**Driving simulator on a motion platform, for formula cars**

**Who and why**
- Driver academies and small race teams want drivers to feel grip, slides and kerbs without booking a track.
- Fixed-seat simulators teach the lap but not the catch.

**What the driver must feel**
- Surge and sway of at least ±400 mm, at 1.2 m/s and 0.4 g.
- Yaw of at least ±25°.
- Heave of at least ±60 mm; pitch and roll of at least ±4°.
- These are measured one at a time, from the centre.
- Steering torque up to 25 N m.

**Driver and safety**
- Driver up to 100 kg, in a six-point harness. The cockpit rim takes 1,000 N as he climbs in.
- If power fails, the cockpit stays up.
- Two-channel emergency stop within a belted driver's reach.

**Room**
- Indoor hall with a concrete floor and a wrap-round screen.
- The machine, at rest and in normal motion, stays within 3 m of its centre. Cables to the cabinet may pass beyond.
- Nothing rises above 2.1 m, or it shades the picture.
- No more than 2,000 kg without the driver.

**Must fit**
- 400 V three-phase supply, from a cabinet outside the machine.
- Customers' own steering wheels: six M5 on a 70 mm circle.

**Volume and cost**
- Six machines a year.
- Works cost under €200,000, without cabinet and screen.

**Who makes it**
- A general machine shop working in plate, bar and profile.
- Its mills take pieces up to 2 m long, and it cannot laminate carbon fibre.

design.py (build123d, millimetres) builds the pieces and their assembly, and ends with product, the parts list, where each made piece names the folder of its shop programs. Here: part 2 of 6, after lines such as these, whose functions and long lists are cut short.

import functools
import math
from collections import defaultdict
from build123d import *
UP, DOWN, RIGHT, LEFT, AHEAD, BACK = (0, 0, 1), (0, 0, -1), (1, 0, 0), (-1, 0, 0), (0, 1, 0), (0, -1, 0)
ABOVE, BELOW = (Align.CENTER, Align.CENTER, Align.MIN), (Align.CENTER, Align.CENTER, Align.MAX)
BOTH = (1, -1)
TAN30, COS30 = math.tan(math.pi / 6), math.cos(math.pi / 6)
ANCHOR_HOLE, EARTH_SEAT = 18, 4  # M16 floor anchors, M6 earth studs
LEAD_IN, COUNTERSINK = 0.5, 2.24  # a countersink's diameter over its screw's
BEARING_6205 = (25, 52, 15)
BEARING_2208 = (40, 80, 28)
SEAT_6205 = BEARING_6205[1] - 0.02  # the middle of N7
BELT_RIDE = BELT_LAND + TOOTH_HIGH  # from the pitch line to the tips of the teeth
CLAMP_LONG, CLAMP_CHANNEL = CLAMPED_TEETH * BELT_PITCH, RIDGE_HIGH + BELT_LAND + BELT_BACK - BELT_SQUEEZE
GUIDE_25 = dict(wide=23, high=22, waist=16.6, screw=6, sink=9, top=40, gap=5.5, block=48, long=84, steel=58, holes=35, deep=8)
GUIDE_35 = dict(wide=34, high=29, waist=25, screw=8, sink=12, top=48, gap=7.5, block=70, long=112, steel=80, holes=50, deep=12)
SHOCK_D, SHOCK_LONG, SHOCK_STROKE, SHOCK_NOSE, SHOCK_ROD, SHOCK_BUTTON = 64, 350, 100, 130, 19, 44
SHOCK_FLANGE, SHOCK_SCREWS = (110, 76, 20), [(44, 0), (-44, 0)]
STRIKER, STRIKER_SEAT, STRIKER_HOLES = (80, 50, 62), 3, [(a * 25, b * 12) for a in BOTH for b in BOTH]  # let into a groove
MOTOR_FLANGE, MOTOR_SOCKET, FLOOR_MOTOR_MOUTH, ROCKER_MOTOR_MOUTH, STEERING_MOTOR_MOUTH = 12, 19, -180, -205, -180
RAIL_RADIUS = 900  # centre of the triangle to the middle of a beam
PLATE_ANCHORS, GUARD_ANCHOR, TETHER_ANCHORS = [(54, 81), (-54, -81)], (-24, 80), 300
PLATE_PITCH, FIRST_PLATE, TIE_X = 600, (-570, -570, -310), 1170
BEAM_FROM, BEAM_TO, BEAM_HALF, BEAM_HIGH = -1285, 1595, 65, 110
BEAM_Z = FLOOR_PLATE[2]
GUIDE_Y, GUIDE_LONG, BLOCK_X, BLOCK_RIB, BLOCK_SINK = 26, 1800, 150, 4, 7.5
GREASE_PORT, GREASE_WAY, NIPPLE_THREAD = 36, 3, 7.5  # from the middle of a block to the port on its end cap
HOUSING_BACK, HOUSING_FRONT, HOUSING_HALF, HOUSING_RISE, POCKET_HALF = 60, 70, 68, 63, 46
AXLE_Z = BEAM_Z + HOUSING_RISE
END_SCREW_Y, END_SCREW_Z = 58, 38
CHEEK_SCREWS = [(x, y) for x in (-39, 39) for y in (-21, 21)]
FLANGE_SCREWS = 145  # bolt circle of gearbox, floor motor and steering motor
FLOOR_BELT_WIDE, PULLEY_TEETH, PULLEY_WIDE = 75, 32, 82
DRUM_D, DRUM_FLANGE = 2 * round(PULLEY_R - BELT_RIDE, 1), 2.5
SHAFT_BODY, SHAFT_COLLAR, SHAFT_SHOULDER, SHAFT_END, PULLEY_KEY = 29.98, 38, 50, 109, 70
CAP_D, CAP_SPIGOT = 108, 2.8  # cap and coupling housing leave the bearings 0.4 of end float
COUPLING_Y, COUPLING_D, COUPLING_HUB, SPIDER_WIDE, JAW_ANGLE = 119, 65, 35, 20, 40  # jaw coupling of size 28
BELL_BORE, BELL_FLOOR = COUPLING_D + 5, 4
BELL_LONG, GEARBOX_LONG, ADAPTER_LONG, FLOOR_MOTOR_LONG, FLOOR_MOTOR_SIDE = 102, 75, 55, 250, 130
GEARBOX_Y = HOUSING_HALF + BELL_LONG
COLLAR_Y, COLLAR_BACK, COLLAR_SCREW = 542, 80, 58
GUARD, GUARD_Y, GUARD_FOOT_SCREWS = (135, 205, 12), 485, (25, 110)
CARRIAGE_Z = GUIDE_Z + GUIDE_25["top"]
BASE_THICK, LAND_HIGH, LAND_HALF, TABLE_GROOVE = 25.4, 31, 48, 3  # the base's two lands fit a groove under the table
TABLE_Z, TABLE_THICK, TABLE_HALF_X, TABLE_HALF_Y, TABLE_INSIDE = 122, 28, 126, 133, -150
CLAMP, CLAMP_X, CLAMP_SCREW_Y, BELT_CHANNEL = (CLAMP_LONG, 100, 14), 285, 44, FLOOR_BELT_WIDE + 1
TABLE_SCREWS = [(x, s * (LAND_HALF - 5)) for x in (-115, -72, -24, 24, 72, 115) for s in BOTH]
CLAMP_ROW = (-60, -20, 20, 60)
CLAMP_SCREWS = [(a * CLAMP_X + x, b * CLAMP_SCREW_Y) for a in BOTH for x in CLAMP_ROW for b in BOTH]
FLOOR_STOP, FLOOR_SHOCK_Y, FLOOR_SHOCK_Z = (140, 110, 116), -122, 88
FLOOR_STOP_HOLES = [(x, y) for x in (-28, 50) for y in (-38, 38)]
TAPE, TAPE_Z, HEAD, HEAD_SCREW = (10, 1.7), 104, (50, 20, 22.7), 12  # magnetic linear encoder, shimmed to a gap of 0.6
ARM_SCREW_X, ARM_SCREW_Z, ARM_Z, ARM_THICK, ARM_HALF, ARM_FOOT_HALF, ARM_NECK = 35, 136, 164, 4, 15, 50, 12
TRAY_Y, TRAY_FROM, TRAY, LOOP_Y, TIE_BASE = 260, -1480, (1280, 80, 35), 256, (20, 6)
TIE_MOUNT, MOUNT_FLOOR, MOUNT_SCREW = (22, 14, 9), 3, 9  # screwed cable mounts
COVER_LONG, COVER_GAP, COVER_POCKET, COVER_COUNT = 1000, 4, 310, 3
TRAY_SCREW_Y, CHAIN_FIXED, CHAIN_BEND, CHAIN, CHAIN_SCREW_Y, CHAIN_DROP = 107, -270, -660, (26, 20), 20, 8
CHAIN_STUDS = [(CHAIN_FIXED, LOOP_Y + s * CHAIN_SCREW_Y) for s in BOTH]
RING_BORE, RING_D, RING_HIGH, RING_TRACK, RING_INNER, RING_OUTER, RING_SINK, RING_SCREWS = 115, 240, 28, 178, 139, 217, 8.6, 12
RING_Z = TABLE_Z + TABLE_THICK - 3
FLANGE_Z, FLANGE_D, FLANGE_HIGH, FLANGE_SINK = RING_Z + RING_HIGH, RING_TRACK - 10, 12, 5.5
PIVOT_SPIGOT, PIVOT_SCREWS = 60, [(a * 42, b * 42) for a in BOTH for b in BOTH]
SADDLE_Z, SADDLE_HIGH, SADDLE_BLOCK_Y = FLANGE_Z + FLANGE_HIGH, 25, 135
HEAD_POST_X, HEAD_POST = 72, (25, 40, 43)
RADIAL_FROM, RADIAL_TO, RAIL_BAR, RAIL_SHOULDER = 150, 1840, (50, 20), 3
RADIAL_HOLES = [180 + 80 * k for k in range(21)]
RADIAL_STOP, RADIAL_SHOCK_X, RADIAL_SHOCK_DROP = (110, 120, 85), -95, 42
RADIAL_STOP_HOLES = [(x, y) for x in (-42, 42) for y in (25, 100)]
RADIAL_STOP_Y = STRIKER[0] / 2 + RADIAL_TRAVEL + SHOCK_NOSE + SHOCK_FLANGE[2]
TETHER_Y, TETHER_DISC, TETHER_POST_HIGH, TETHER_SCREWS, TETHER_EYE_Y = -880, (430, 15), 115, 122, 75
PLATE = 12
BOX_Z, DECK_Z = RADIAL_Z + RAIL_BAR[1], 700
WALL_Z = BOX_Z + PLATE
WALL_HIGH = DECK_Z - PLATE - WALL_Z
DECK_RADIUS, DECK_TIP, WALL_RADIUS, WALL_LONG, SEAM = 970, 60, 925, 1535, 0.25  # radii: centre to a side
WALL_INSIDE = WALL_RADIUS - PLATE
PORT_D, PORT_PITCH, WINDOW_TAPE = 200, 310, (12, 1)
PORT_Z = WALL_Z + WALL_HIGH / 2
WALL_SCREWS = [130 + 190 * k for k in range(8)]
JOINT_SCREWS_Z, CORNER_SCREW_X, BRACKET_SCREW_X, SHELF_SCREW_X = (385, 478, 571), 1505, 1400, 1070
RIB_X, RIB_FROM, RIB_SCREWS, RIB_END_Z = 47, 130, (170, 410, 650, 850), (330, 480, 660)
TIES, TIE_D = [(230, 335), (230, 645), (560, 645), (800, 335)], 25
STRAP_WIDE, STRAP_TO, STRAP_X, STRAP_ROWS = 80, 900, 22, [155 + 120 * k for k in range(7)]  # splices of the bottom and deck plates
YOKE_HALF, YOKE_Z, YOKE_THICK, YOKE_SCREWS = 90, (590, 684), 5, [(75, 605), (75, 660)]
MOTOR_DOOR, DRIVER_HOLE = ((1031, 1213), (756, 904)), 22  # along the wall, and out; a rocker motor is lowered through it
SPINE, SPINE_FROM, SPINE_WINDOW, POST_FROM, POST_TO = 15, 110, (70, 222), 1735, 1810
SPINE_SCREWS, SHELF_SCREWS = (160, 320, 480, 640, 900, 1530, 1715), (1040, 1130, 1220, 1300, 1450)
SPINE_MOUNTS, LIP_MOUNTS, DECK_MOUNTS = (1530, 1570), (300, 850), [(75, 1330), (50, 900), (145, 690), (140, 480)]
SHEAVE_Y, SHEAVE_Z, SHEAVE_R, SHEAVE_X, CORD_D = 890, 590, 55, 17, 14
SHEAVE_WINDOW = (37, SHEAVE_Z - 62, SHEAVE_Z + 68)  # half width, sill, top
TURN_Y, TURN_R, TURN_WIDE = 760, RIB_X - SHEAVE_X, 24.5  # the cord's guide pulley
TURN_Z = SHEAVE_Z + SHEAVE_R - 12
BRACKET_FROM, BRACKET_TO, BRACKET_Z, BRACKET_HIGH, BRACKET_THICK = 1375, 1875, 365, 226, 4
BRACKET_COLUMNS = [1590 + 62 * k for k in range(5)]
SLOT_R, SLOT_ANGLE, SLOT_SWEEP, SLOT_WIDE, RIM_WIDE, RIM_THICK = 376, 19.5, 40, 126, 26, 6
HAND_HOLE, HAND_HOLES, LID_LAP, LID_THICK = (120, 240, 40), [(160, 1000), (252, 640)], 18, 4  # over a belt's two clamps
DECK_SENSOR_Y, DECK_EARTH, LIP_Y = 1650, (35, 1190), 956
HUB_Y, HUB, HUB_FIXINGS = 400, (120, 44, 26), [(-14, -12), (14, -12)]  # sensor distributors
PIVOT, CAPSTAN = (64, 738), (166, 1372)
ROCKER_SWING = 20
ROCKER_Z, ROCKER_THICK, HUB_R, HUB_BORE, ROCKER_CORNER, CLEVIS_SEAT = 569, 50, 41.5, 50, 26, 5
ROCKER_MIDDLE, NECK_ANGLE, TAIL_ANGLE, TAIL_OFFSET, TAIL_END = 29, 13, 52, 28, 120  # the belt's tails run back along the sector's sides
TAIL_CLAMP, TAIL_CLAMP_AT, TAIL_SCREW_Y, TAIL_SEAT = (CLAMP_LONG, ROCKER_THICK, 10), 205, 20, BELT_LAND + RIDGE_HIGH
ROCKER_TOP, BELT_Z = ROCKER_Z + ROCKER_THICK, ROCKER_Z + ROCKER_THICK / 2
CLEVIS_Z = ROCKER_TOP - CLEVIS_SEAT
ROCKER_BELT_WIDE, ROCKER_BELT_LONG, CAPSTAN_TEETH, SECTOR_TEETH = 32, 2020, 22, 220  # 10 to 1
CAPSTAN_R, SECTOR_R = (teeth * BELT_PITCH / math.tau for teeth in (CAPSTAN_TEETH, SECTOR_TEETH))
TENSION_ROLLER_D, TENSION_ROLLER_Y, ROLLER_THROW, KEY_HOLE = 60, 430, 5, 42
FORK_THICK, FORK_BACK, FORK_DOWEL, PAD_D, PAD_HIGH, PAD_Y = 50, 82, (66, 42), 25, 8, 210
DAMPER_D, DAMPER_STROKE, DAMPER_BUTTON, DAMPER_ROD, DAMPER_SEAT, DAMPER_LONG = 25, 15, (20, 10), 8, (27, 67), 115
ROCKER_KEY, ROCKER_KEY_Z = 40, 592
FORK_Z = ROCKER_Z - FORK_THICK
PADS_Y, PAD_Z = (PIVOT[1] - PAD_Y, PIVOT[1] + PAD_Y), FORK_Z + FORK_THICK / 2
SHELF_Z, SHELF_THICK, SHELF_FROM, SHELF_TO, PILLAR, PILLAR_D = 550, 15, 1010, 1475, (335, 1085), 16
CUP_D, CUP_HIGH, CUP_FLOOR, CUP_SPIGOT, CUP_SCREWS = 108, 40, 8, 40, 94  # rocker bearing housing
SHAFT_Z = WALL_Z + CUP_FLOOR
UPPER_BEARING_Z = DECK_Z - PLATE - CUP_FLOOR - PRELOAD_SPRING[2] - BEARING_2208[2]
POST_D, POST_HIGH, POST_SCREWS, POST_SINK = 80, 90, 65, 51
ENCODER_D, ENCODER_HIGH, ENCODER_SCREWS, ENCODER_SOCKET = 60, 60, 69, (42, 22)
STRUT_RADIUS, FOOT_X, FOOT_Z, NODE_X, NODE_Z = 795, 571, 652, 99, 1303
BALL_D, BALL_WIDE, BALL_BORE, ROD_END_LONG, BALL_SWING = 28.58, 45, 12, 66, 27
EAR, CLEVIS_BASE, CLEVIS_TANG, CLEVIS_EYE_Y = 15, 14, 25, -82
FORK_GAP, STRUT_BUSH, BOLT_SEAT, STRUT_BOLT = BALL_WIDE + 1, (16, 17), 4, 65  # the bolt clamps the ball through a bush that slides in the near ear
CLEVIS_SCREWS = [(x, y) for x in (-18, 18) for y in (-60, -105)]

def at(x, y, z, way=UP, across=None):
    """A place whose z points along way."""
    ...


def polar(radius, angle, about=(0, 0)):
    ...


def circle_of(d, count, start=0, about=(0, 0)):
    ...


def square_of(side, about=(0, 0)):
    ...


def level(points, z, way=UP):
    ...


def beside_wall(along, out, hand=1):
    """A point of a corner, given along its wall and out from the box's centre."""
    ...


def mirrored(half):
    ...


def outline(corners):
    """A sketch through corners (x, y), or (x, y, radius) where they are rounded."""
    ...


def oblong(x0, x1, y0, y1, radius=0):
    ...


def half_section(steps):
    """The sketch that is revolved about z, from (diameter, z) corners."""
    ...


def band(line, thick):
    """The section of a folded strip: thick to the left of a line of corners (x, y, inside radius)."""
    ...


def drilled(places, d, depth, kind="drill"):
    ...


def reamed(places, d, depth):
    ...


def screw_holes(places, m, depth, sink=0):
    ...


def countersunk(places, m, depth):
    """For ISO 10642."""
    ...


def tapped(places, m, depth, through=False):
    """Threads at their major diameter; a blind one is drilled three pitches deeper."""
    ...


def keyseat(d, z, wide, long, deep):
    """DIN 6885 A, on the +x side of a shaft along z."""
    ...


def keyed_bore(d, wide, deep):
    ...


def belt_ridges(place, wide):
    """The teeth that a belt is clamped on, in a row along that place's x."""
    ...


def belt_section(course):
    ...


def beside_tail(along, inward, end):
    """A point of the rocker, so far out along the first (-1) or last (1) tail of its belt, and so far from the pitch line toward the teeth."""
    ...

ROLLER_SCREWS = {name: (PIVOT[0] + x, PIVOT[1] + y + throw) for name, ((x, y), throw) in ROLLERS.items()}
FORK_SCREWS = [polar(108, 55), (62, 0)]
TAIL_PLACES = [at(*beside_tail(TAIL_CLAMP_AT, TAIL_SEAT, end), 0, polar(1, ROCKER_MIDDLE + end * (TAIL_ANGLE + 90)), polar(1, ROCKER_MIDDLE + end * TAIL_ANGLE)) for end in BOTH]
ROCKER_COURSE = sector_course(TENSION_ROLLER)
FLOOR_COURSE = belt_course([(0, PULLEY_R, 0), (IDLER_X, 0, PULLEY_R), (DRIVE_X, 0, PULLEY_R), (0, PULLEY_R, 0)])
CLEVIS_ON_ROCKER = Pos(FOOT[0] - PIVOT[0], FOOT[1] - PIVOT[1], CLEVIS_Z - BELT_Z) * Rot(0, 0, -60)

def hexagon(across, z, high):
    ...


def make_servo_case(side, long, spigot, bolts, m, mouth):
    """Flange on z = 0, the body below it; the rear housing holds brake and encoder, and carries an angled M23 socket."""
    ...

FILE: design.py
def make_pulley_shaft():
    """It slides through the pulley up to its collar, with retaining compound against fretting."""
    d, tail, collar = BEARING_6205[0] + 0.01, SHAFT_SHOULDER + BEARING_6205[2], PULLEY_WIDE / 2  # k5 seats
    with BuildPart() as shaft:
        revolve(half_section([(0, -tail), (d - 2, -tail), (d, 1 - tail), (d, -SHAFT_SHOULDER), (29, -SHAFT_SHOULDER), (SHAFT_BODY, 0.5 - SHAFT_SHOULDER), (SHAFT_BODY, collar),
                              (SHAFT_COLLAR, collar), (SHAFT_COLLAR, SHAFT_SHOULDER - 3), (32, SHAFT_SHOULDER), (d, SHAFT_SHOULDER), (d, SHAFT_END - 1), (d - 2, SHAFT_END), (0, SHAFT_END)]), Axis.Z)
        keyseat(30, 0, 8, PULLEY_KEY, 4)
    return shaft.part


def make_pulley_spacer():
    """Keeps the pulley against the shaft's collar."""
    with BuildPart() as spacer:
        Cylinder(33.5 / 2, SHAFT_SHOULDER - PULLEY_WIDE / 2 - 0.2, align=ABOVE)
        Hole(15.1)
    return spacer.part


def make_bearing_cap():
    with BuildPart() as cap:
        revolve(half_section([(0, 2), (44, 2), (44, -CAP_SPIGOT), (51, -CAP_SPIGOT), (51.9, LEAD_IN - CAP_SPIGOT), (51.9, 0), (CAP_D, 0), (CAP_D, 5), (CAP_D - 2, 6), (0, 6)]), Axis.Z)
        screw_holes(level(CHEEK_SCREWS, 6), 8, 6)
    return cap.part


def make_coupling_housing():
    with BuildPart() as bell:
        revolve(half_section([(0, -CAP_SPIGOT), (51.9, -CAP_SPIGOT), (51.9, 0), (CAP_D, 0), (CAP_D, BELL_LONG), (0, BELL_LONG)]), Axis.Z)
        extrude(Pos(0, 0, BELL_LONG) * oblong(-60, 60, -60, 60, 8), amount=-35)
        face = [at(0, 0, BELL_LONG)]
        drilled(face, 110, 5)  # the gearbox's spigot
        chamfer(bell.edges().filter_by(GeomType.CIRCLE).group_by(SortBy.RADIUS)[-1].sort_by(Axis.Z)[-1], LEAD_IN)
        drilled(face, BELL_BORE, BELL_LONG - BELL_FLOOR)
        drilled(face, 44, BELL_LONG + 3)
        screw_holes(level(CHEEK_SCREWS, BELL_LONG), 8, BELL_LONG, 36)
        tapped(level(circle_of(FLANGE_SCREWS, 4, 45), BELL_LONG), 8, 18)
    return bell.part


def coupling_jaws(count):
    jaw = outline([(0, 0), polar(COUPLING_D, -JAW_ANGLE / 2), polar(COUPLING_D, JAW_ANGLE / 2)])
    with BuildSketch() as jaws:
        with PolarLocations(0, count):
            add(jaw)
        Circle(COUPLING_D / 2, mode=Mode.INTERSECT)
        Circle(17, mode=Mode.SUBTRACT)
    return jaws.sketch


def make_coupling_hub():
    """Screws between its jaws draw a taper ring over it, and shrink it on the shaft."""
    with BuildPart() as hub:
        revolve(half_section([(25, 0), (COUPLING_D, 0), (COUPLING_D, -9), (40, -9), (40, -11), (COUPLING_D, -11), (COUPLING_D, -COUPLING_HUB), (26, -COUPLING_HUB), (25, LEAD_IN - COUPLING_HUB)]), Axis.Z)
        extrude(coupling_jaws(3), amount=SPIDER_WIDE - 2)
        drilled(level(circle_of(50, 3, 40) + circle_of(50, 3, 80), 0), 4, 3)
    return hub.part


def make_coupling_spider():
    with BuildPart() as spider:
        Cylinder(COUPLING_D / 2, SPIDER_WIDE)
        Hole(13.5)
        extrude(coupling_jaws(6), amount=SPIDER_WIDE, both=True, mode=Mode.SUBTRACT)
    return spider.part


def make_gearbox_case():
    with BuildPart() as case:
        extrude(oblong(-60, 60, -60, 60, 8), amount=15)
        revolve(half_section([(0, -4), (109.96, -4), (109.96, 0), (115, 0), (115, GEARBOX_LONG), (0, GEARBOX_LONG)]), Axis.Z)
        drilled([at(0, 0, GEARBOX_LONG)], 35.1, GEARBOX_LONG + 4)
        drilled([at(0, 0, GEARBOX_LONG)], 90.1, 40)
        screw_holes(level(circle_of(FLANGE_SCREWS, 4, 45), 15), 8, 15)
    return case.part


def make_gearbox_adapter():
    half = FLOOR_MOTOR_SIDE / 2
    with BuildPart() as adapter:
        Cylinder(57.5, 20, align=ABOVE)
        extrude(Pos(0, 0, 20) * oblong(-half, half, -half, half, 8), amount=ADAPTER_LONG - 20)
        drilled([at(0, 0, ADAPTER_LONG)], 110, 4)
        drilled([at(0, 0, ADAPTER_LONG)], 50.1, ADAPTER_LONG)
        drilled(level(circle_of(FLANGE_SCREWS, 4, 45), ADAPTER_LONG), 8, ADAPTER_LONG)
    return adapter.part


def make_gearbox_output():
    tip = COUPLING_Y + SPIDER_WIDE / 2 - GEARBOX_Y
    with BuildPart() as carrier:
        revolve(half_section([(0, tip), (25, tip), (25, -5), (35, -5), (35, GEARBOX_LONG - 39.9), (90, GEARBOX_LONG - 39.9), (90, GEARBOX_LONG - 0.1), (0, GEARBOX_LONG - 0.1)]), Axis.Z)
    return carrier.part


def make_gearbox_input():
    with BuildPart() as sun:
        with Locations((0, 0, 0.5)):
            Cylinder(25, ADAPTER_LONG - 4.5, align=ABOVE)
        extrude(Pos(0, 0, 4) * keyed_bore(24, 8, 3.3), amount=ADAPTER_LONG, mode=Mode.SUBTRACT)
    return sun.part


def make_floor_motor():
    with BuildPart() as motor:
        add(make_servo_case(FLOOR_MOTOR_SIDE, FLOOR_MOTOR_LONG, 110, FLANGE_SCREWS, 8, FLOOR_MOTOR_MOUTH))
        screw_holes(level(circle_of(FLANGE_SCREWS, 4, 45), 0), 8, MOTOR_FLANGE)
    return motor.part


def make_motor_collar():
    half, thick = FLOOR_MOTOR_SIDE / 2 + 0.5, GUARD[2]
    with BuildPart() as collar:
        extrude(outline([(-COLLAR_BACK, -75, 3), (75, -75, 18), (75, 75, 18), (-COLLAR_BACK, 75, 3)]), amount=thick / 2, both=True)
        extrude(outline(mirrored([(43, -half), (half, -43), (half, 43), (43, half)])), amount=thick, both=True, mode=Mode.SUBTRACT)
        tapped([at(-COLLAR_BACK, s * COLLAR_SCREW, 0, LEFT) for s in BOTH], 6, 15)
    return collar.part


def make_guard_plate():
    wide, high, thick = GUARD
    with BuildPart() as plate:
        extrude(outline([(0, 0), (wide, 0), (wide, high, 6), (0, high, 6)]), amount=thick)
        screw_holes([at(COLLAR_Y - GUARD_Y, AXLE_Z + s * COLLAR_SCREW, thick) for s in BOTH] + [at(x, thick / 2, thick) for x in GUARD_FOOT_SCREWS], 6, thick)
    return plate.part


def make_guard_foot():
    wide, _, thick = GUARD
    with BuildPart() as foot:
        extrude(outline([(0, 0), (0, wide), (-45, wide, 6), (-45, 0, 6)]), amount=thick)
        drilled([at(*GUARD_ANCHOR, thick)], ANCHOR_HOLE, thick)
        tapped([at(0, y, thick / 2, RIGHT) for y in GUARD_FOOT_SCREWS], 6, 15)
    return foot.part


def make_idler_drum():
    seat, end = SEAT_6205, PULLEY_WIDE / 2
    half = [(45, end - BEARING_6205[2]), (seat, end - BEARING_6205[2]), (seat, end - LEAD_IN), (seat + 1, end), (106, end), (106, end - DRUM_FLANGE), (DRUM_D, end - DRUM_FLANGE)]
    with BuildPart() as drum:
        revolve(half_section(half + [(across, -z) for across, z in half[::-1]]), Axis.Z)
    return drum.part


def make_idler_axle():
    with BuildPart() as axle:
        Cylinder((BEARING_6205[0] - 0.02) / 2, 2 * HOUSING_HALF)
        chamfer(axle.edges().filter_by(GeomType.CIRCLE), 1)
        tapped([at(13, 0, s * END_SCREW_Y, RIGHT) for s in BOTH], 8, 26, through=True)
    return axle.part


def make_idler_spacer():
    with BuildPart() as spacer:
        Cylinder(16, POCKET_HALF - PULLEY_WIDE / 2 - 0.2, align=ABOVE)
        Hole(BEARING_6205[0] / 2 + 0.1)
    return spacer.part


def make_floor_belt():
    with BuildPart() as belt:
        extrude(belt_section(FLOOR_COURSE), amount=FLOOR_BELT_WIDE, dir=UP)
    return belt.part


NIPPLES = [(a * (BLOCK_X + GREASE_PORT), b * CLAMP_SCREW_Y) for a in BOTH for b in BOTH]
BLOCK_SCREWS = [p for a in BOTH for b in BOTH for p in square_of(GUIDE_25["holes"], (a * BLOCK_X, b * GUIDE_Y))]
FLOOR_STRIKER_SCREWS = [(x, FLOOR_SHOCK_Y + y) for x, y in STRIKER_HOLES]


def striker_seat():
    """Its flanks take the blow; it is open toward -y."""
    half = STRIKER[0] / 2 + 0.1
    return oblong(-half, half, -STRIKER[1], STRIKER[1] / 2 + 11, 11)


def make_striker():
    with BuildPart() as striker:
        Box(*STRIKER, align=ABOVE)
        tapped(level(STRIKER_HOLES, 0, DOWN), 10, 22)
    return striker.part


def table_channels():
    """Under the table, as (width, depth): room for the beam, and the groove that takes the base's lands."""
    groove = CARRIAGE_Z + LAND_HIGH - TABLE_Z
    return (2 * BEAM_HALF + 8, groove - TABLE_GROOVE), (2 * LAND_HALF + 0.1, groove)


def make_carriage_table():
    """The flanks of its groove pass an end stop's twist, 3.3 kN m, to the base."""
    seat = RING_Z - TABLE_Z
    with BuildPart() as table:
        extrude(oblong(-TABLE_HALF_X, TABLE_HALF_X, TABLE_INSIDE, TABLE_HALF_Y, 50), amount=TABLE_THICK)
        drilled([at(0, 0, TABLE_THICK)], RING_D + 0.1, TABLE_THICK - seat)
        chamfer(table.edges().filter_by(GeomType.CIRCLE).group_by(SortBy.RADIUS)[-1].sort_by(Axis.Z)[-1], LEAD_IN)
        drilled([at(0, 0, seat)], RING_TRACK + 10, 2)
        for wide, deep in table_channels():
            Box(2 * TABLE_HALF_X, wide, deep, align=ABOVE, mode=Mode.SUBTRACT)
        extrude(Pos(0, FLOOR_SHOCK_Y) * striker_seat(), amount=STRIKER_SEAT, mode=Mode.SUBTRACT)
        screw_holes(level(TABLE_SCREWS, TABLE_THICK), 6, TABLE_THICK, 12)
        screw_holes(level(FLOOR_STRIKER_SCREWS, TABLE_THICK), 10, TABLE_THICK, 14)
        tapped(level(circle_of(RING_OUTER, RING_SCREWS), seat), 8, seat, through=True)
        tapped([at(s * ARM_SCREW_X, TABLE_HALF_Y, ARM_SCREW_Z - TABLE_Z, AHEAD) for s in BOTH], 6, 15)
    return table.part


def make_carriage_base():
    """Joins the four guide blocks, whose datum sides lie against its rib, and leads grease to each from a nipple.
    A clamp holds sixteen of the belt's teeth at each end, 8.8 kN; the tails lie free under the table."""
    long, meet = 2 * CLAMP_X + CLAMP_LONG, BASE_THICK - NIPPLE_THREAD - 2
    with BuildPart() as base:
        Box(long, CLAMP[1], BASE_THICK, align=ABOVE)
        Box(long, 2 * GUIDE_Y - GUIDE_25["block"], BLOCK_RIB, align=BELOW)
        with Locations(*[(0, s * (LAND_HALF / 2 + BELT_CHANNEL / 4)) for s in BOTH]):
            Box(2 * TABLE_HALF_X, LAND_HALF - BELT_CHANNEL / 2, LAND_HIGH, align=ABOVE)
        for s in BOTH:
            belt_ridges(Pos(s * CLAMP_X, 0, BASE_THICK), FLOOR_BELT_WIDE)
        screw_holes(level(BLOCK_SCREWS, BASE_THICK), 6, BASE_THICK, BLOCK_SINK)
        tapped(level(TABLE_SCREWS, LAND_HIGH), 6, 15)
        tapped(level(CLAMP_SCREWS, BASE_THICK), 6, 14)
        for x, y in NIPPLES:
            port = math.copysign(GUIDE_Y, y)
            way = at(x, port, 0, (0, port - y, -meet)) * Pos(0, 0, GREASE_WAY)
            drilled([way], GREASE_WAY, math.hypot(port - y, meet) + GREASE_WAY, "way")
        tapped(level(NIPPLES, BASE_THICK), 6, NIPPLE_THREAD)
    return base.part


def clamp_cover(size, belt_wide, screw_y, m):
    """Its legs come down on their seat when the belt's back is squeezed."""
    with BuildPart() as clamp:
        Box(*size, align=ABOVE)
        Box(size[0], belt_wide + 1, CLAMP_CHANNEL, align=ABOVE, mode=Mode.SUBTRACT)
        screw_holes([at(x, s * screw_y, 0, DOWN) for x in CLAMP_ROW for s in BOTH], m, size[2])
    return clamp.part


def make_belt_clamp():
    return clamp_cover(CLAMP, FLOOR_BELT_WIDE, CLAMP_SCREW_Y, 6)


def make_floor_stop():
    """Stands on a corner tie, so that the blow goes straight into the floor anchors."""
    with BuildPart() as stop:
        Box(*FLOOR_STOP, align=ABOVE)
        screw_holes(level(FLOOR_STOP_HOLES, FLOOR_STOP[2]), 12, FLOOR_STOP[2])
        tapped([at(-FLOOR_STOP[0] / 2, y, FLOOR_SHOCK_Z - BEAM_Z, LEFT) for y, _ in SHOCK_SCREWS], 10, 23)
    return stop.part


def arm_line():
    return [(LOOP_Y - TABLE_HALF_Y + CHAIN_SCREW_Y + 7, 0), (0, 0, ARM_THICK), (0, TAPE_Z - 20 - ARM_Z)]


def make_encoder_arm():
    """Hangs on the carriage's outer edge, holds the reading head, and leads the cables out over the tray."""
    with BuildPart() as arm:
        extrude(Plane.YZ * band(arm_line(), ARM_THICK), amount=ARM_HALF, both=True)
        extrude(Plane.YZ * oblong(0, ARM_THICK, arm_line()[-1][1], -ARM_NECK), amount=ARM_FOOT_HALF, both=True)
        screw_holes([at(s * ARM_SCREW_X, ARM_THICK, ARM_SCREW_Z - ARM_Z, AHEAD) for s in BOTH], 6, ARM_THICK)
        screw_holes([at(s * HEAD_SCREW, ARM_THICK, TAPE_Z - ARM_Z, AHEAD) for s in BOTH], 6, ARM_THICK)
        tapped([at(0, LOOP_Y - TABLE_HALF_Y + s * CHAIN_SCREW_Y, 0) for s in (-1, 0, 1)], 4, ARM_THICK, through=True)
    return arm.part


def tray_line():
    _, wide, high = TRAY
    return [(TRAY_SCREW_Y - 8 - TRAY_Y, BEAM_Z), (-wide / 2, BEAM_Z, 2), (-wide / 2, 0, 2), (wide / 2, 0, 2), (wide / 2, high)]


def make_cable_tray():
    long = TRAY[0]
    with BuildPart() as tray:
        extrude(Plane.YZ * band(tray_line(), 2), amount=long, dir=RIGHT)
        screw_holes([at(x - TRAY_FROM, TRAY_SCREW_Y - TRAY_Y, BEAM_Z + 2) for x in sorted({-TIE_X, *FIRST_PLATE})], 6, 2)
        reamed([at(x - TRAY_FROM, y - TRAY_Y, 2) for x, y in CHAIN_STUDS], 4, 2)
    return tray.part


def chain_line(inset):
    low, high = 2 + inset, ARM_Z - ARM_THICK - CHAIN_DROP - inset
    back, radius = CHAIN_BEND - (high - low) / 2, (high - low) / 2 - CHAIN[1] + 2 * inset - 1
    return [(-30, high), (back, high, radius), (back, low, radius), (CHAIN_FIXED - 30, low)]


def make_energy_chain():
    wide, high = CHAIN
    with BuildPart() as chain:
        extrude(Plane.XZ * band(chain_line(0), high), amount=wide / 2, both=True)
        with Locations(*[(CHAIN_FIXED - 18, s * (CHAIN_SCREW_Y - 2), 2) for s in BOTH]):
            Box(52, 14, 4, align=ABOVE)
        extrude(Plane.XZ * band(chain_line(2), high - 4), amount=wide / 2 - 3, both=True, mode=Mode.SUBTRACT)
        screw_holes([at(CHAIN_FIXED, s * CHAIN_SCREW_Y, 6) for s in BOTH], 4, 4)
    return chain.part


def make_chain_end_bracket():
    """Hangs under the encoder arm and takes the chain's last link along."""
    wide, high = CHAIN
    with BuildPart() as bracket:
        extrude(oblong(-50, 8, -CHAIN_SCREW_Y - 5, CHAIN_SCREW_Y + 5, 3), amount=-4)
        extrude(oblong(-50, -22, -wide / 2 - 3, wide / 2 + 3), amount=-CHAIN_DROP - high - 3)
        Box(120, wide + 0.2, CHAIN_DROP + high + 0.1, align=BELOW, mode=Mode.SUBTRACT)
        screw_holes([at(0, s * CHAIN_SCREW_Y, 0) for s in BOTH], 4, 4)
    return bracket.part


def make_floor_cover():
    with BuildPart() as cover:
        extrude(Plane.YZ * outline(mirrored([(65, 0), (65, 6), (40, 40), (34, 40), (34, 34), (28, 34), (28, 6)])), amount=COVER_LONG - COVER_GAP, dir=LEFT)
        pockets = [(a * COVER_POCKET - COVER_LONG / 2, b * 54) for a in BOTH for b in BOTH]
        with Locations(*level(pockets, 10)):
            Box(46, 22, 40, align=ABOVE, mode=Mode.SUBTRACT)
        drilled(level(pockets, 10), 8, 10)
    return cover.part


def make_floor_cover_lid():
    with BuildPart() as lid:
        extrude(Plane.YZ * oblong(-34, 34, 34, 40), amount=COVER_LONG - COVER_GAP, dir=LEFT)
    return lid.part


def make_tether_disc():
    d, thick = TETHER_DISC
    with BuildPart() as disc:
        Cylinder(d / 2, thick, align=ABOVE)
        drilled(level(circle_of(TETHER_ANCHORS, 4, 45), thick), ANCHOR_HOLE, thick)
        tapped(level(circle_of(TETHER_SCREWS, 4), thick), 8, thick, through=True)
    return disc.part


def make_tether_post():
    with BuildPart() as post:
        revolve(half_section([(0, 0), (145, 0), (145, 55), (143, 56), (100, 56), (100, TETHER_POST_HIGH - 2), (96, TETHER_POST_HIGH), (0, TETHER_POST_HIGH)]), Axis.Z)
        screw_holes(level(circle_of(TETHER_SCREWS, 4), 56), 8, 56)
        tapped([at(0, 0, TETHER_POST_HIGH)], 8, 16)
    return post.part


# ================================================================ pivots and radial rails
def make_pivot_outer_ring():
    """A radial end stop's 27 kN, 77 above the rollers, stands for 54 kN of the bearing's static 135."""
    track, mid = RING_TRACK + 0.5, RING_HIGH / 2
    with BuildPart() as ring:
        revolve(half_section([(track, 0), (RING_D - 2, 0), (RING_D, 1), (RING_D, RING_HIGH), (track, RING_HIGH), (track, mid + 6), (track + 12, mid), (track, mid - 6)]), Axis.Z)
        screw_holes(level(circle_of(RING_OUTER, RING_SCREWS), RING_HIGH), 8, RING_HIGH, RING_SINK)
    return ring.part


def make_pivot_inner_ring():
    track, mid = RING_TRACK - 0.5, RING_HIGH / 2
    with BuildPart() as ring:
        revolve(half_section([(RING_BORE, 1), (RING_BORE + 2, 0), (track, 0), (track, mid - 6), (RING_TRACK, mid - 6), (RING_TRACK + 12, mid), (RING_TRACK, mid + 6), (track, mid + 6),
                              (track, RING_HIGH), (RING_BORE, RING_HIGH)]), Axis.Z)
        drilled(level(circle_of(RING_INNER, RING_SCREWS), RING_HIGH), 8, RING_HIGH)
    return ring.part


SADDLE_SCREWS = [p for s in BOTH for p in square_of(GUIDE_35["holes"], (0, s * SADDLE_BLOCK_Y))]
RADIAL_STRIKER = Pos(RADIAL_SHOCK_X, 0) * Rot(0, 0, -90)
HEAD_POST_SCREWS = [(HEAD_POST_X, s * HEAD_SCREW) for s in BOTH]


def make_pivot_flange():
    """Its cone finds the saddle's bore as the box is lowered."""
    lower, upper = RING_BORE - 0.04, PIVOT_SPIGOT - 0.1
    with BuildPart() as flange:
        revolve(half_section([(0, -4), (lower - 1, -4), (lower, LEAD_IN - 4), (lower, 0), (FLANGE_D, 0), (FLANGE_D, FLANGE_HIGH), (upper, FLANGE_HIGH),
                              (upper, FLANGE_HIGH + 4), (upper - 16, FLANGE_HIGH + 16), (0, FLANGE_HIGH + 16)]), Axis.Z)
        screw_holes(level(circle_of(RING_INNER, RING_SCREWS), FLANGE_HIGH), 8, FLANGE_HIGH, FLANGE_SINK)
        tapped(level(PIVOT_SCREWS, FLANGE_HIGH), 10, FLANGE_HIGH + 4, through=True)
    return flange.part


def make_saddle():
    end = [(HEAD_POST_X + 16, 60, 12), (37, 60, 20), (37, SADDLE_BLOCK_Y + 40, 6), (-37, SADDLE_BLOCK_Y + 40, 6), (-37, 60, 20), (RADIAL_SHOCK_X - 27, 60, 12)]
    with BuildPart() as saddle:
        extrude(outline(end + [(x, -y, r) for x, y, r in end[::-1]]), amount=SADDLE_HIGH)
        drilled([at(0, 0, SADDLE_HIGH)], PIVOT_SPIGOT, SADDLE_HIGH)
        extrude(Pos(0, 0, SADDLE_HIGH) * RADIAL_STRIKER * striker_seat(), amount=-STRIKER_SEAT, mode=Mode.SUBTRACT)
        screw_holes(level(PIVOT_SCREWS, SADDLE_HIGH), 10, SADDLE_HIGH, 10)
        screw_holes(level(SADDLE_SCREWS, 0, DOWN), 8, SADDLE_HIGH, 10)
        screw_holes([RADIAL_STRIKER * p for p in level(STRIKER_HOLES, 0, DOWN)], 10, SADDLE_HIGH, 11)
        screw_holes(level(HEAD_POST_SCREWS, 0, DOWN), 6, SADDLE_HIGH, 6.5)
    return saddle.part


def make_saddle_post():
    """Carries a reading head: the radial one on the saddle, the floor one on the encoder arm."""
    with BuildPart() as post:
        Box(*HEAD_POST, align=ABOVE)
        tapped([at(0, s * HEAD_SCREW, 0, DOWN) for s in BOTH], 6, 14)
        tapped([at(0, s * HEAD_SCREW, HEAD_POST[2]) for s in BOTH], 4, 10)
    return post.part


def make_rail_bar():
    """Both faces and the rail's datum shoulder are milled."""
    wide, thick = RAIL_BAR
    with BuildPart() as bar:
        extrude(oblong(-wide / 2, wide / 2, RADIAL_FROM, RADIAL_TO), amount=thick)
        extrude(oblong(GUIDE_35["wide"] / 2, wide / 2, RADIAL_FROM, RADIAL_TO), amount=-RAIL_SHOULDER)
        screw_holes([at(0, y, 0, DOWN) for y in RADIAL_HOLES], 8, thick)
    return bar.part


def make_radial_stop():
    """Hangs under the bottom plate; the shock absorber's body passes through it."""
    with BuildPart() as stop:
        Box(*RADIAL_STOP, align=(Align.CENTER, Align.MIN, Align.MAX))
        drilled([at(0, 0, -RADIAL_SHOCK_DROP, BACK)], SHOCK_D + 0.5, RADIAL_STOP[1])
        tapped(level(RADIAL_STOP_HOLES, 0), 12, 26)
        tapped([at(x, 0, -RADIAL_SHOCK_DROP, BACK) for x, _ in SHOCK_SCREWS], 10, 23)
    return stop.part


# ================================================================ box
def both_hands(point):
    return [(s * point[0], point[1]) for s in BOTH]


EDGE_SCREWS = [beside_wall(along, WALL_RADIUS - PLATE / 2, s) for s in BOTH for along in WALL_SCREWS] + [beside_wall(RIB_X, out, s) for s in BOTH for out in RIB_SCREWS]
STRAP_SCREWS = [beside_wall(STRAP_X, out, s) for s in BOTH for out in STRAP_ROWS]
CUP_SCREW_POINTS = [p for pivot in both_hands(PIVOT) for p in circle_of(CUP_SCREWS, 4, 45, pivot)]
DECK_SCREWS = EDGE_SCREWS + CUP_SCREW_POINTS + [(0, y) for y in (*SPINE_SCREWS, RADIAL_HOLES[-1])]
RADIAL_STOP_PLACES = [at(RADIAL_SHOCK_X, RAIL_RADIUS + s * RADIAL_STOP_Y, 0, UP, (s, 0, 0)) for s in BOTH]
POST_SCREW_POINTS = [p for capstan in both_hands(CAPSTAN) for p in circle_of(POST_SCREWS, 3, 90, capstan)]
ENCODER_SCREW_POINTS = [p for pivot in both_hands(PIVOT) for p in circle_of(ENCODER_SCREWS, 2, 0, pivot)]
LID_PLACES = [Pos(*p) for hole in HAND_HOLES for p in both_hands(hole)]
LID_SCREWS = [(0, s * (HAND_HOLE[1] + LID_LAP) / 2) for s in BOTH]
RIM_PLACES = [Pos(hand * PIVOT[0], PIVOT[1]) * Rot(0, 0, 90 + hand * (SLOT_ANGLE - 90)) for hand in BOTH]
RIM_SCREWS = [polar(SLOT_R + s * (SLOT_WIDE / 2 + RIM_WIDE - 11), SLOT_SWEEP * (k / 3 - 0.5)) for s in BOTH for k in range(4)]


def kite():
    """A third of the box's plan, from the middle of one side to the middle of the next."""
    return outline([(0, SEAM / COS30), beside_wall(SEAM, DECK_RADIUS), (0, 2 * DECK_RADIUS, DECK_TIP), beside_wall(SEAM, DECK_RADIUS, -1)])

def make_bottom_plate():
    (near, far), (inner, outer) = MOTOR_DOOR
    with BuildPart() as plate:
        with BuildSketch():
            add(kite())
            for s in BOTH:
                add(outline([(*beside_wall(along, out, s), 6) for along, out in ((near, inner), (far, inner), (far, outer), (near, outer))]), mode=Mode.SUBTRACT)
        extrude(amount=PLATE)
        screw_holes(level(EDGE_SCREWS + CUP_SCREW_POINTS, PLATE), 6, PLATE)
        screw_holes(level([(0, y) for y in RADIAL_HOLES] + both_hands(PILLAR), PLATE), 8, PLATE)
        screw_holes([stop * p for stop in RADIAL_STOP_PLACES for p in level(RADIAL_STOP_HOLES, PLATE)], 12, PLATE)
        countersunk(level(STRAP_SCREWS, 0, DOWN), 8, PLATE)
        drilled(level(both_hands(PIVOT), PLATE), CUP_SPIGOT, PLATE)
        drilled([at(x, RAIL_RADIUS + y, PLATE) for x, y in PIVOT_SCREWS], DRIVER_HOLE, PLATE)
        tapped(level([(0, TETHER_EYE_Y)] + both_hands(beside_wall(SHEAVE_X, SHEAVE_Y + SHEAVE_R)), PLATE), 8, PLATE, through=True)
        tapped(level([beside_wall(along, LIP_Y, s) for along in LIP_MOUNTS for s in BOTH], PLATE), 4, PLATE, through=True)
    return plate.part


def make_seam_strap():
    """Splices two thirds of the box. It is left bare and lies on masked faces, so it carries the earth across too."""
    with BuildPart() as strap:
        extrude(oblong(-STRAP_WIDE / 2, STRAP_WIDE / 2, RIB_FROM, STRAP_TO), amount=PLATE)
        tapped([at(s * STRAP_X, out, PLATE) for s in BOTH for out in STRAP_ROWS], 8, PLATE, through=True)
    return strap.part


def make_sheave_yoke():
    """Joins two walls over the sheaves."""
    (low, high), (half, _, top) = YOKE_Z, SHEAVE_WINDOW
    with BuildPart() as yoke:
        extrude(outline(mirrored([(half, top - low, 6), (half, 0, 4), (YOKE_HALF, 0, 6), (YOKE_HALF, high - low, 6)])), amount=YOKE_THICK)
        screw_holes([at(s * x, z - low, YOKE_THICK) for s in BOTH for x, z in YOKE_SCREWS + [(RIB_X, RIB_END_Z[-1])]], 6, YOKE_THICK)
    return yoke.part


def make_deck_plate():
    with BuildPart() as plate:
        extrude(kite(), amount=PLATE)
        with BuildSketch():  # the struts' feet swing in these slots
            SlotArc(CenterArc(PIVOT, SLOT_R, SLOT_ANGLE - SLOT_SWEEP / 2, SLOT_SWEEP), SLOT_WIDE)
            mirror(about=Plane.YZ)
        extrude(amount=PLATE, both=True, mode=Mode.SUBTRACT)
        with BuildSketch():  # a belt is unclamped through these, and the old one draws the new one in
            with Locations(*LID_PLACES):
                RectangleRounded(*HAND_HOLE)
        extrude(amount=PLATE, mode=Mode.SUBTRACT)
        tapped([lid * p for lid in LID_PLACES for p in level(LID_SCREWS, PLATE)], 6, PLATE, through=True)
        screw_holes(level(DECK_SCREWS, PLATE), 6, PLATE)
        countersunk(level(STRAP_SCREWS, PLATE), 8, PLATE)
        drilled(level(both_hands(PIVOT), PLATE), CUP_SPIGOT, PLATE)
        drilled(level(both_hands(CAPSTAN), PLATE), BEARING_6205[1] + 2, PLATE)
        drilled(level(both_hands(ROLLER_SCREWS["Tension"]), PLATE), KEY_HOLE, PLATE)  # the belt is tensioned with the deck on
        tapped(level(POST_SCREW_POINTS, PLATE), 5, PLATE, through=True)
        tapped(level(ENCODER_SCREW_POINTS + DECK_MOUNTS + [(x, HUB_Y + y) for x, y in HUB_FIXINGS], PLATE), 4, PLATE, through=True)
        tapped(level([(0, DECK_SENSOR_Y), DECK_EARTH], PLATE) + [rim * p for rim in RIM_PLACES for p in level(RIM_SCREWS, PLATE)], 6, PLATE, through=True)
    return plate.part


def make_deck_lid():
    wide, long, radius = HAND_HOLE
    with BuildPart() as lid:
        with BuildSketch():
            RectangleRounded(wide + 2 * LID_LAP, long + 2 * LID_LAP, radius + LID_LAP)
        extrude(amount=LID_THICK)
        screw_holes(level(LID_SCREWS, LID_THICK), 6, LID_THICK)
    return lid.part


def make_slot_rim():
    arc = CenterArc((0, 0), SLOT_R, -SLOT_SWEEP / 2, SLOT_SWEEP)
    with BuildPart() as rim:
        with BuildSketch():
            SlotArc(arc, SLOT_WIDE + 2 * RIM_WIDE)
            SlotArc(arc, SLOT_WIDE + 2, mode=Mode.SUBTRACT)
        extrude(amount=RIM_THICK)
        screw_holes(level(RIM_SCREWS, RIM_THICK), 6, RIM_THICK)
    return rim.part


def edge_holes(places, m, depth, height=WALL_HIGH):
    """Threads in the top edge of a plate that stands on the bottom plate, or at height 0 in its lower edge."""
    tapped([at(x, height, 0, AHEAD if height else BACK) for x in places], m, depth)


def make_wall():
    (half, low, high), face = SHEAVE_WINDOW, PLATE / 2
    with BuildPart() as wall:
        with BuildSketch():
            add(oblong(SEAM, WALL_LONG, 0, WALL_HIGH))
            add(oblong(-half, half, low - WALL_Z, high - WALL_Z, 6), mode=Mode.SUBTRACT)  # the sheaves look out here
            with Locations(*[(PORT_PITCH * k, PORT_Z - WALL_Z) for k in range(1, 5)]):
                Circle(PORT_D / 2, mode=Mode.SUBTRACT)
        extrude(amount=face, both=True)
        edge_holes(WALL_SCREWS, 6, 15)
        edge_holes(WALL_SCREWS, 6, 15, 0)
        screw_holes([at(x, z - WALL_Z, face) for x, z in WALL_FACE_SCREWS + CORNER_SCREWS], 6, PLATE)
        tapped([at(x, z - WALL_Z, face) for x, z in BRACKET_SCREWS + YOKE_SCREWS], 6, PLATE, through=True)
    return wall.part


WALL_FACE_SCREWS = [(RIB_X, z) for z in RIB_END_Z] + [(SHELF_SCREW_X, SHELF_Z + SHELF_THICK / 2)]
CORNER_SCREWS = [(CORNER_SCREW_X, z) for z in JOINT_SCREWS_Z]
BRACKET_SCREWS = [(BRACKET_SCREW_X, z) for z in JOINT_SCREWS_Z[::2]]


def window_outline(inset=0):
    half = PORT_D / 2 + 20 - inset
    return oblong(-PORT_PITCH / 2 - half, PORT_PITCH / 2 + half, -half, half, 20 - inset)


def make_port_window():
    """Smoked pane behind the two inner ports of each rear wall."""
    with BuildPart() as window:
        extrude(window_outline(), amount=3)
    return window.part


def make_window_tape():
    with BuildPart() as tape:
        extrude(window_outline(), amount=WINDOW_TAPE[1])
        extrude(window_outline(WINDOW_TAPE[0]), amount=WINDOW_TAPE[1], mode=Mode.SUBTRACT)
    return tape.part


def make_rib():
    sill = TURN_Z - WALL_Z
    with BuildPart() as rib:
        with BuildSketch():
            add(oblong(RIB_FROM, WALL_INSIDE, 0, WALL_HIGH))
            add(oblong(TURN_Y - 50, TURN_Y + 50, sill, 2 * WALL_HIGH, 6), mode=Mode.SUBTRACT)
            with Locations((380, 190), (680, 190)):
                Circle(PORT_D / 2, mode=Mode.SUBTRACT)
        extrude(amount=PLATE / 2, both=True)
        edge_holes(RIB_SCREWS, 6, 15)
        edge_holes(RIB_SCREWS, 6, 15, 0)
        edge_holes([TURN_Y], 8, 16, sill)
        tapped([at(WALL_INSIDE, z - WALL_Z, 0, RIGHT) for z in RIB_END_Z], 6, 15)
        screw_holes([at(out, z - WALL_Z, PLATE / 2) for out, z in TIES + [(SHEAVE_Y, SHEAVE_Z)]], 8, PLATE)
    return rib.part


def make_rib_tie():
    half = RIB_X - PLATE / 2
    with BuildPart() as tie:
        Cylinder(TIE_D / 2, 2 * half)
        chamfer(tie.edges().filter_by(GeomType.CIRCLE), LEAD_IN)
        tapped([at(0, 0, s * half, (0, 0, s)) for s in BOTH], 8, 16)
    return tie.part


def make_spine():
    """Its lower edge, which keeps the radial rail straight, is milled."""
    with BuildPart() as spine:
        with BuildSketch():
            add(oblong(SPINE_FROM, POST_FROM - 0.5, 0, WALL_HIGH))
            add(oblong(SHELF_FROM - 35, SHELF_TO + 10, SHELF_Z - WALL_Z, 2 * WALL_HIGH, 8), mode=Mode.SUBTRACT)
            for start, end in ((1060, 1300), (1420, 1680)):
                add(oblong(start, end, *SPINE_WINDOW, 40), mode=Mode.SUBTRACT)
            with Locations((280, 125), (540, 125), (860, 125)):
                Circle(75, mode=Mode.SUBTRACT)
        extrude(amount=SPINE / 2, both=True)
        edge_holes(RADIAL_HOLES[:-1], 8, 23, 0)
        edge_holes(SPINE_SCREWS, 6, 15)
        edge_holes(SHELF_SCREWS, 8, 18, SHELF_Z - WALL_Z)
        tapped([at(y, PAD_Z - WALL_Z, SPINE / 2) for y in PADS_Y], 8, SPINE, through=True)
        tapped([at(y, SPINE_WINDOW[1] + MOUNT_SCREW, SPINE / 2) for y in SPINE_MOUNTS], 4, SPINE, through=True)
    return spine.part


def corner_post_section():
    return outline(mirrored([((2 * WALL_INSIDE - y) * TAN30, y - POST_FROM) for y in (POST_FROM, POST_TO)]))


def make_corner_post():
    with BuildPart() as post:
        extrude(corner_post_section(), amount=WALL_HIGH)
        tapped([Pos(0, -POST_FROM, z - WALL_Z) * at(*beside_wall(x, WALL_INSIDE, s), 0, (s * COS30, 0.5, 0)) for s in BOTH for x, z in CORNER_SCREWS], 6, 17)
        tapped([at(0, RADIAL_HOLES[-1] - POST_FROM, WALL_HIGH)], 6, 15)
        tapped([at(0, RADIAL_HOLES[-1] - POST_FROM, 0, DOWN)], 8, 23)
    return post.part


def make_cable_bracket():
    with BuildPart() as bracket:
        with BuildSketch():
            add(outline([(BRACKET_FROM, 0, 5), (BRACKET_TO, 0, 5), (BRACKET_TO, BRACKET_HIGH - 14, 3), (BRACKET_TO + 25, BRACKET_HIGH - 14, 3),
                         (BRACKET_TO + 25, BRACKET_HIGH, 3), (BRACKET_FROM, BRACKET_HIGH, 5)]))
            for up, high in ((26, 26), (64, 26), (102, 26), (170, 84)):
                with Locations(*[(x, up) for x in BRACKET_COLUMNS]):
                    RectangleRounded(38, high, 8, mode=Mode.SUBTRACT)
        extrude(amount=BRACKET_THICK / 2, both=True)
        screw_holes([at(x, z - BRACKET_Z, BRACKET_THICK / 2) for x, z in CORNER_SCREWS + BRACKET_SCREWS], 6, BRACKET_THICK)
    return bracket.part


def cord_groove(pitch_radius, z):
    with BuildSketch(Plane.XZ) as groove:
        with Locations((pitch_radius + 10, z)):
            SlotCenterToCenter(20, CORD_D + 1)
    revolve(groove.sketch, Axis.Z, mode=Mode.SUBTRACT)


def make_sheave():
    rim, end, bore = 2 * SHEAVE_R + 6, RIB_X - PLATE / 2 - 0.2, TIE_D + 0.2
    with BuildPart() as sheave:
        revolve(half_section([(bore, 0.2), (45, 0.2), (45, 3), (rim, 3), (rim, 31), (45, 31), (45, end), (bore, end)]), Axis.Z)
        cord_groove(SHEAVE_R, SHEAVE_X)
    return sheave.part


def make_guide_pulley():
    with BuildPart() as pulley:
        Cylinder(TURN_R + 4, TURN_WIDE, align=ABOVE)
        Hole(5.1)
        cord_groove(TURN_R, TURN_WIDE / 2)
    return pulley.part


# ================================================================ rocker drives
def clevis_seat():
    """In both faces, since the rocker is turned over for the other hand."""
    return CLEVIS_ON_ROCKER * oblong(-48, 48, -128, 10, 12)


def make_rocker():
    """The belt's teeth ride on the plain rim. On each side sixteen of them are clamped, for 3.4 kN."""
    half, far = ROCKER_THICK / 2, 2 * SECTOR_R
    apex = polar((TAIL_OFFSET + TAIL_SEAT) / math.sin(math.radians(TAIL_ANGLE)), ROCKER_MIDDLE)
    heel = polar(-HUB_R / math.sin(math.radians(NECK_ANGLE)), ROCKER_MIDDLE)
    with BuildPart() as rocker:
        with BuildSketch() as plan:
            Circle(SECTOR_R - BELT_RIDE)
            add(outline([apex, beside_tail(far, TAIL_SEAT, -1), beside_tail(far, TAIL_SEAT, 1)]), mode=Mode.INTERSECT)
            fillet([plan.vertices().sort_by_distance((*beside_tail(far, 0, end), 0))[0] for end in BOTH], ROCKER_CORNER)
            add(outline([(*heel, HUB_R), *(polar(SECTOR_R, ROCKER_MIDDLE + s * NECK_ANGLE, heel) for s in BOTH)]))
            fillet([plan.vertices().sort_by_distance((*beside_tail(TAIL_END, TAIL_SEAT, end), 0))[0] for end in BOTH], 20)
            with Locations(Rot(0, 0, ROCKER_MIDDLE)):
                add(outline([(125, 30, 12), (324, 3, 12), (305, 115, 60), (236, 222, 12), (125, 74, 12)]), mode=Mode.SUBTRACT)
                add(outline([(135, -50, 12), (315, -75, 12), (290, -147, 60), (236, -222, 12), (135, -88, 12)]), mode=Mode.SUBTRACT)
            Circle(HUB_BORE / 2, mode=Mode.SUBTRACT)
        extrude(amount=half, both=True)
        chamfer(rocker.edges().filter_by(GeomType.CIRCLE).filter_by(lambda e: abs(e.radius - HUB_BORE / 2) < 0.01), LEAD_IN)
        extrude(keyed_bore(HUB_BORE - 2, 14, 4.8), amount=half, both=True, mode=Mode.SUBTRACT)  # DIN 6885
        for down in (0, ROCKER_THICK - CLEVIS_SEAT):
            extrude(Pos(0, 0, -down) * clevis_seat(), amount=CLEVIS_SEAT, mode=Mode.SUBTRACT)
        for place in TAIL_PLACES:
            belt_ridges(place, ROCKER_BELT_WIDE)
            tapped([place * Pos(x, s * TAIL_SCREW_Y) for x in CLAMP_ROW for s in BOTH], 5, 12)
        screw_holes([CLEVIS_ON_ROCKER * p for p in level(CLEVIS_SCREWS, 0)], 8, ROCKER_THICK - CLEVIS_SEAT)
        screw_holes(level(FORK_SCREWS, half), 12, ROCKER_THICK)
        reamed([at(*FORK_DOWEL, half)], 12.05, ROCKER_THICK)
    return rocker.part


def make_tail_clamp():
    return clamp_cover(TAIL_CLAMP, ROCKER_BELT_WIDE, TAIL_SCREW_Y, 5)


def damper_place(side):
    """A rocker's shock absorber, with z out of its button. It meets its pad at the end of the swing, and stands square to it at half stroke."""
    lean = math.degrees(DAMPER_STROKE / PAD_Y) / 2
    face = PIVOT[0] - SPINE / 2 - PAD_HIGH - DAMPER_BUTTON[0] / 2 * math.sin(math.radians(lean))
    return Rot(0, 0, -side * ROCKER_SWING) * Pos(-face, side * PAD_Y, FORK_THICK / 2) * Rot(0, 0, -side * lean) * at(0, 0, 0, LEFT, (0, side, 0))


def make_stop_fork():
    """Screwed and dowelled under the rocker; each arm carries a shock absorber."""
    front, back = DAMPER_SEAT
    arm = [(*tuple((damper_place(1) * Pos(out, 0, -deep)).position)[:2], r) for out, deep, r in ((-45, back, 20), (23, back, 4), (23, front, 4), (-23, front, 30))]
    half = [(FORK_BACK, 105, 20), *arm, (-HUB_R, 15, 30)]
    with BuildPart() as fork:
        extrude(outline(half + [(x, -y, r) for x, y, r in half[::-1]]), amount=FORK_THICK)
        Hole(HUB_BORE / 2)
        chamfer(fork.edges().filter_by(GeomType.CIRCLE).filter_by(lambda e: abs(e.radius - HUB_BORE / 2) < 0.01), LEAD_IN)
        tapped(level(sorted({(x, s * y) for x, y in FORK_SCREWS for s in BOTH}), FORK_THICK), 12, 32)
        drilled([at(FORK_DOWEL[0], s * FORK_DOWEL[1], FORK_THICK) for s in BOTH], 12, 26, "seat")
        tapped([damper_place(s) * Pos(0, 0, -front) for s in BOTH], DAMPER_D, back - front, through=True)  # M25 x 1.5
    return fork.part


def make_rocker_shock_absorber():
    """Threaded all along, and drawn with its lock nut; the face of its button is at 0."""
    nose = DAMPER_BUTTON[1] + DAMPER_STROKE
    with BuildPart() as body:
        revolve(half_section([(0, -nose), (DAMPER_D - 2, -nose), (DAMPER_D, -nose - 1), (DAMPER_D, 8 - DAMPER_LONG), (0, 8 - DAMPER_LONG)]), Axis.Z)
        hexagon(21, -DAMPER_LONG, 8)
        hexagon(32, -DAMPER_SEAT[1] - 8, 8)
        drilled([at(0, 0, -nose)], DAMPER_ROD + 0.05, DAMPER_STROKE + 25)
    return body.part


def make_rocker_shock_plunger():
    d, long = DAMPER_BUTTON
    with BuildPart() as plunger:
        Cylinder(d / 2, long, align=BELOW)
        Cylinder(DAMPER_ROD / 2, long + DAMPER_STROKE + 25, align=BELOW)
    return plunger.part


def make_stop_pad():
    with BuildPart() as pad:
        revolve(half_section([(0, -7), (8, -7), (8, 0), (PAD_D, 0), (PAD_D, PAD_HIGH, 1), (0, PAD_HIGH)]), Axis.Z)
    return pad.part


def make_rocker_belt():
    with BuildPart() as belt:
        extrude(belt_section(ROCKER_COURSE), amount=ROCKER_BELT_WIDE, dir=UP)
    return belt.part


def make_clevis():
    seat, ball = -BALL_WIDE / 2, FOOT_Z - CLEVIS_Z
    end = seat + FORK_GAP + EAR
    with BuildPart() as clevis:
        extrude(outline(mirrored([(28, -120, 6), (28, -48, 6), (18, -30, 20), (18, end)])), amount=CLEVIS_TANG)
        extrude(oblong(-18, 18, -42, end), amount=ball + 18)
        extrude(Pos(0, 0, CLEVIS_BASE) * oblong(-30, 30, seat, seat + FORK_GAP), amount=60, mode=Mode.SUBTRACT)
        reamed([at(0, end, ball, AHEAD)], STRUT_BUSH[0], EAR)
        drilled([at(0, seat, ball, AHEAD)], BALL_BORE, BOLT_SEAT, "seat")
        tapped([at(0, seat - BOLT_SEAT, ball, AHEAD)], 10, 42 + seat - BOLT_SEAT, through=True)
        tapped(level(CLEVIS_SCREWS + [(0, CLEVIS_EYE_Y)], CLEVIS_TANG), 8, CLEVIS_TANG, through=True)
    return clevis.part


def make_strut_bush():
    d, long = STRUT_BUSH
    with BuildPart() as bush:
        Cylinder((d - 0.03) / 2, long, align=ABOVE)
        chamfer(bush.edges().filter_by(GeomType.CIRCLE), 0.3)
        Hole(BALL_BORE / 2)
    return bush.part


def make_rocker_shaft():
    seat, wide = BEARING_2208[0] + 0.01, BEARING_2208[2]  # k5 seats
    collar, upper = FORK_Z - SHAFT_Z, UPPER_BEARING_Z - SHAFT_Z
    nut, end = ROCKER_TOP - SHAFT_Z, DECK_Z + 30 - SHAFT_Z
    with BuildPart() as shaft:
        revolve(half_section([(0, 0), (seat - 2, 0), (seat, 1), (seat, wide), (50, wide), (50, collar - 14), (58, collar - 10), (58, collar), (HUB_BORE - 0.03, collar),
                              (HUB_BORE - 0.03, nut - 5), (47.5, nut - 5), (47.5, nut - 1), (50, nut - 1), (50, nut + 13), (47.5, nut + 14.25),  # M50 x 1.5
                              (47.5, upper), (seat, upper), (seat, upper + wide - 1), (seat - 2, upper + wide), (20, upper + wide), (20, end - 1), (18, end), (0, end)]), Axis.Z)
        keyseat(HUB_BORE, ROCKER_KEY_Z - SHAFT_Z, 14, ROCKER_KEY, 5.5)
    return shaft.part


def make_shaft_nut():
    """KM 10."""
    with BuildPart() as nut:
        Cylinder(35, 11, align=ABOVE)
        Hole(25)
        with PolarLocations(35, 4):
            Box(5, 6, 22, mode=Mode.SUBTRACT)
    return nut.part
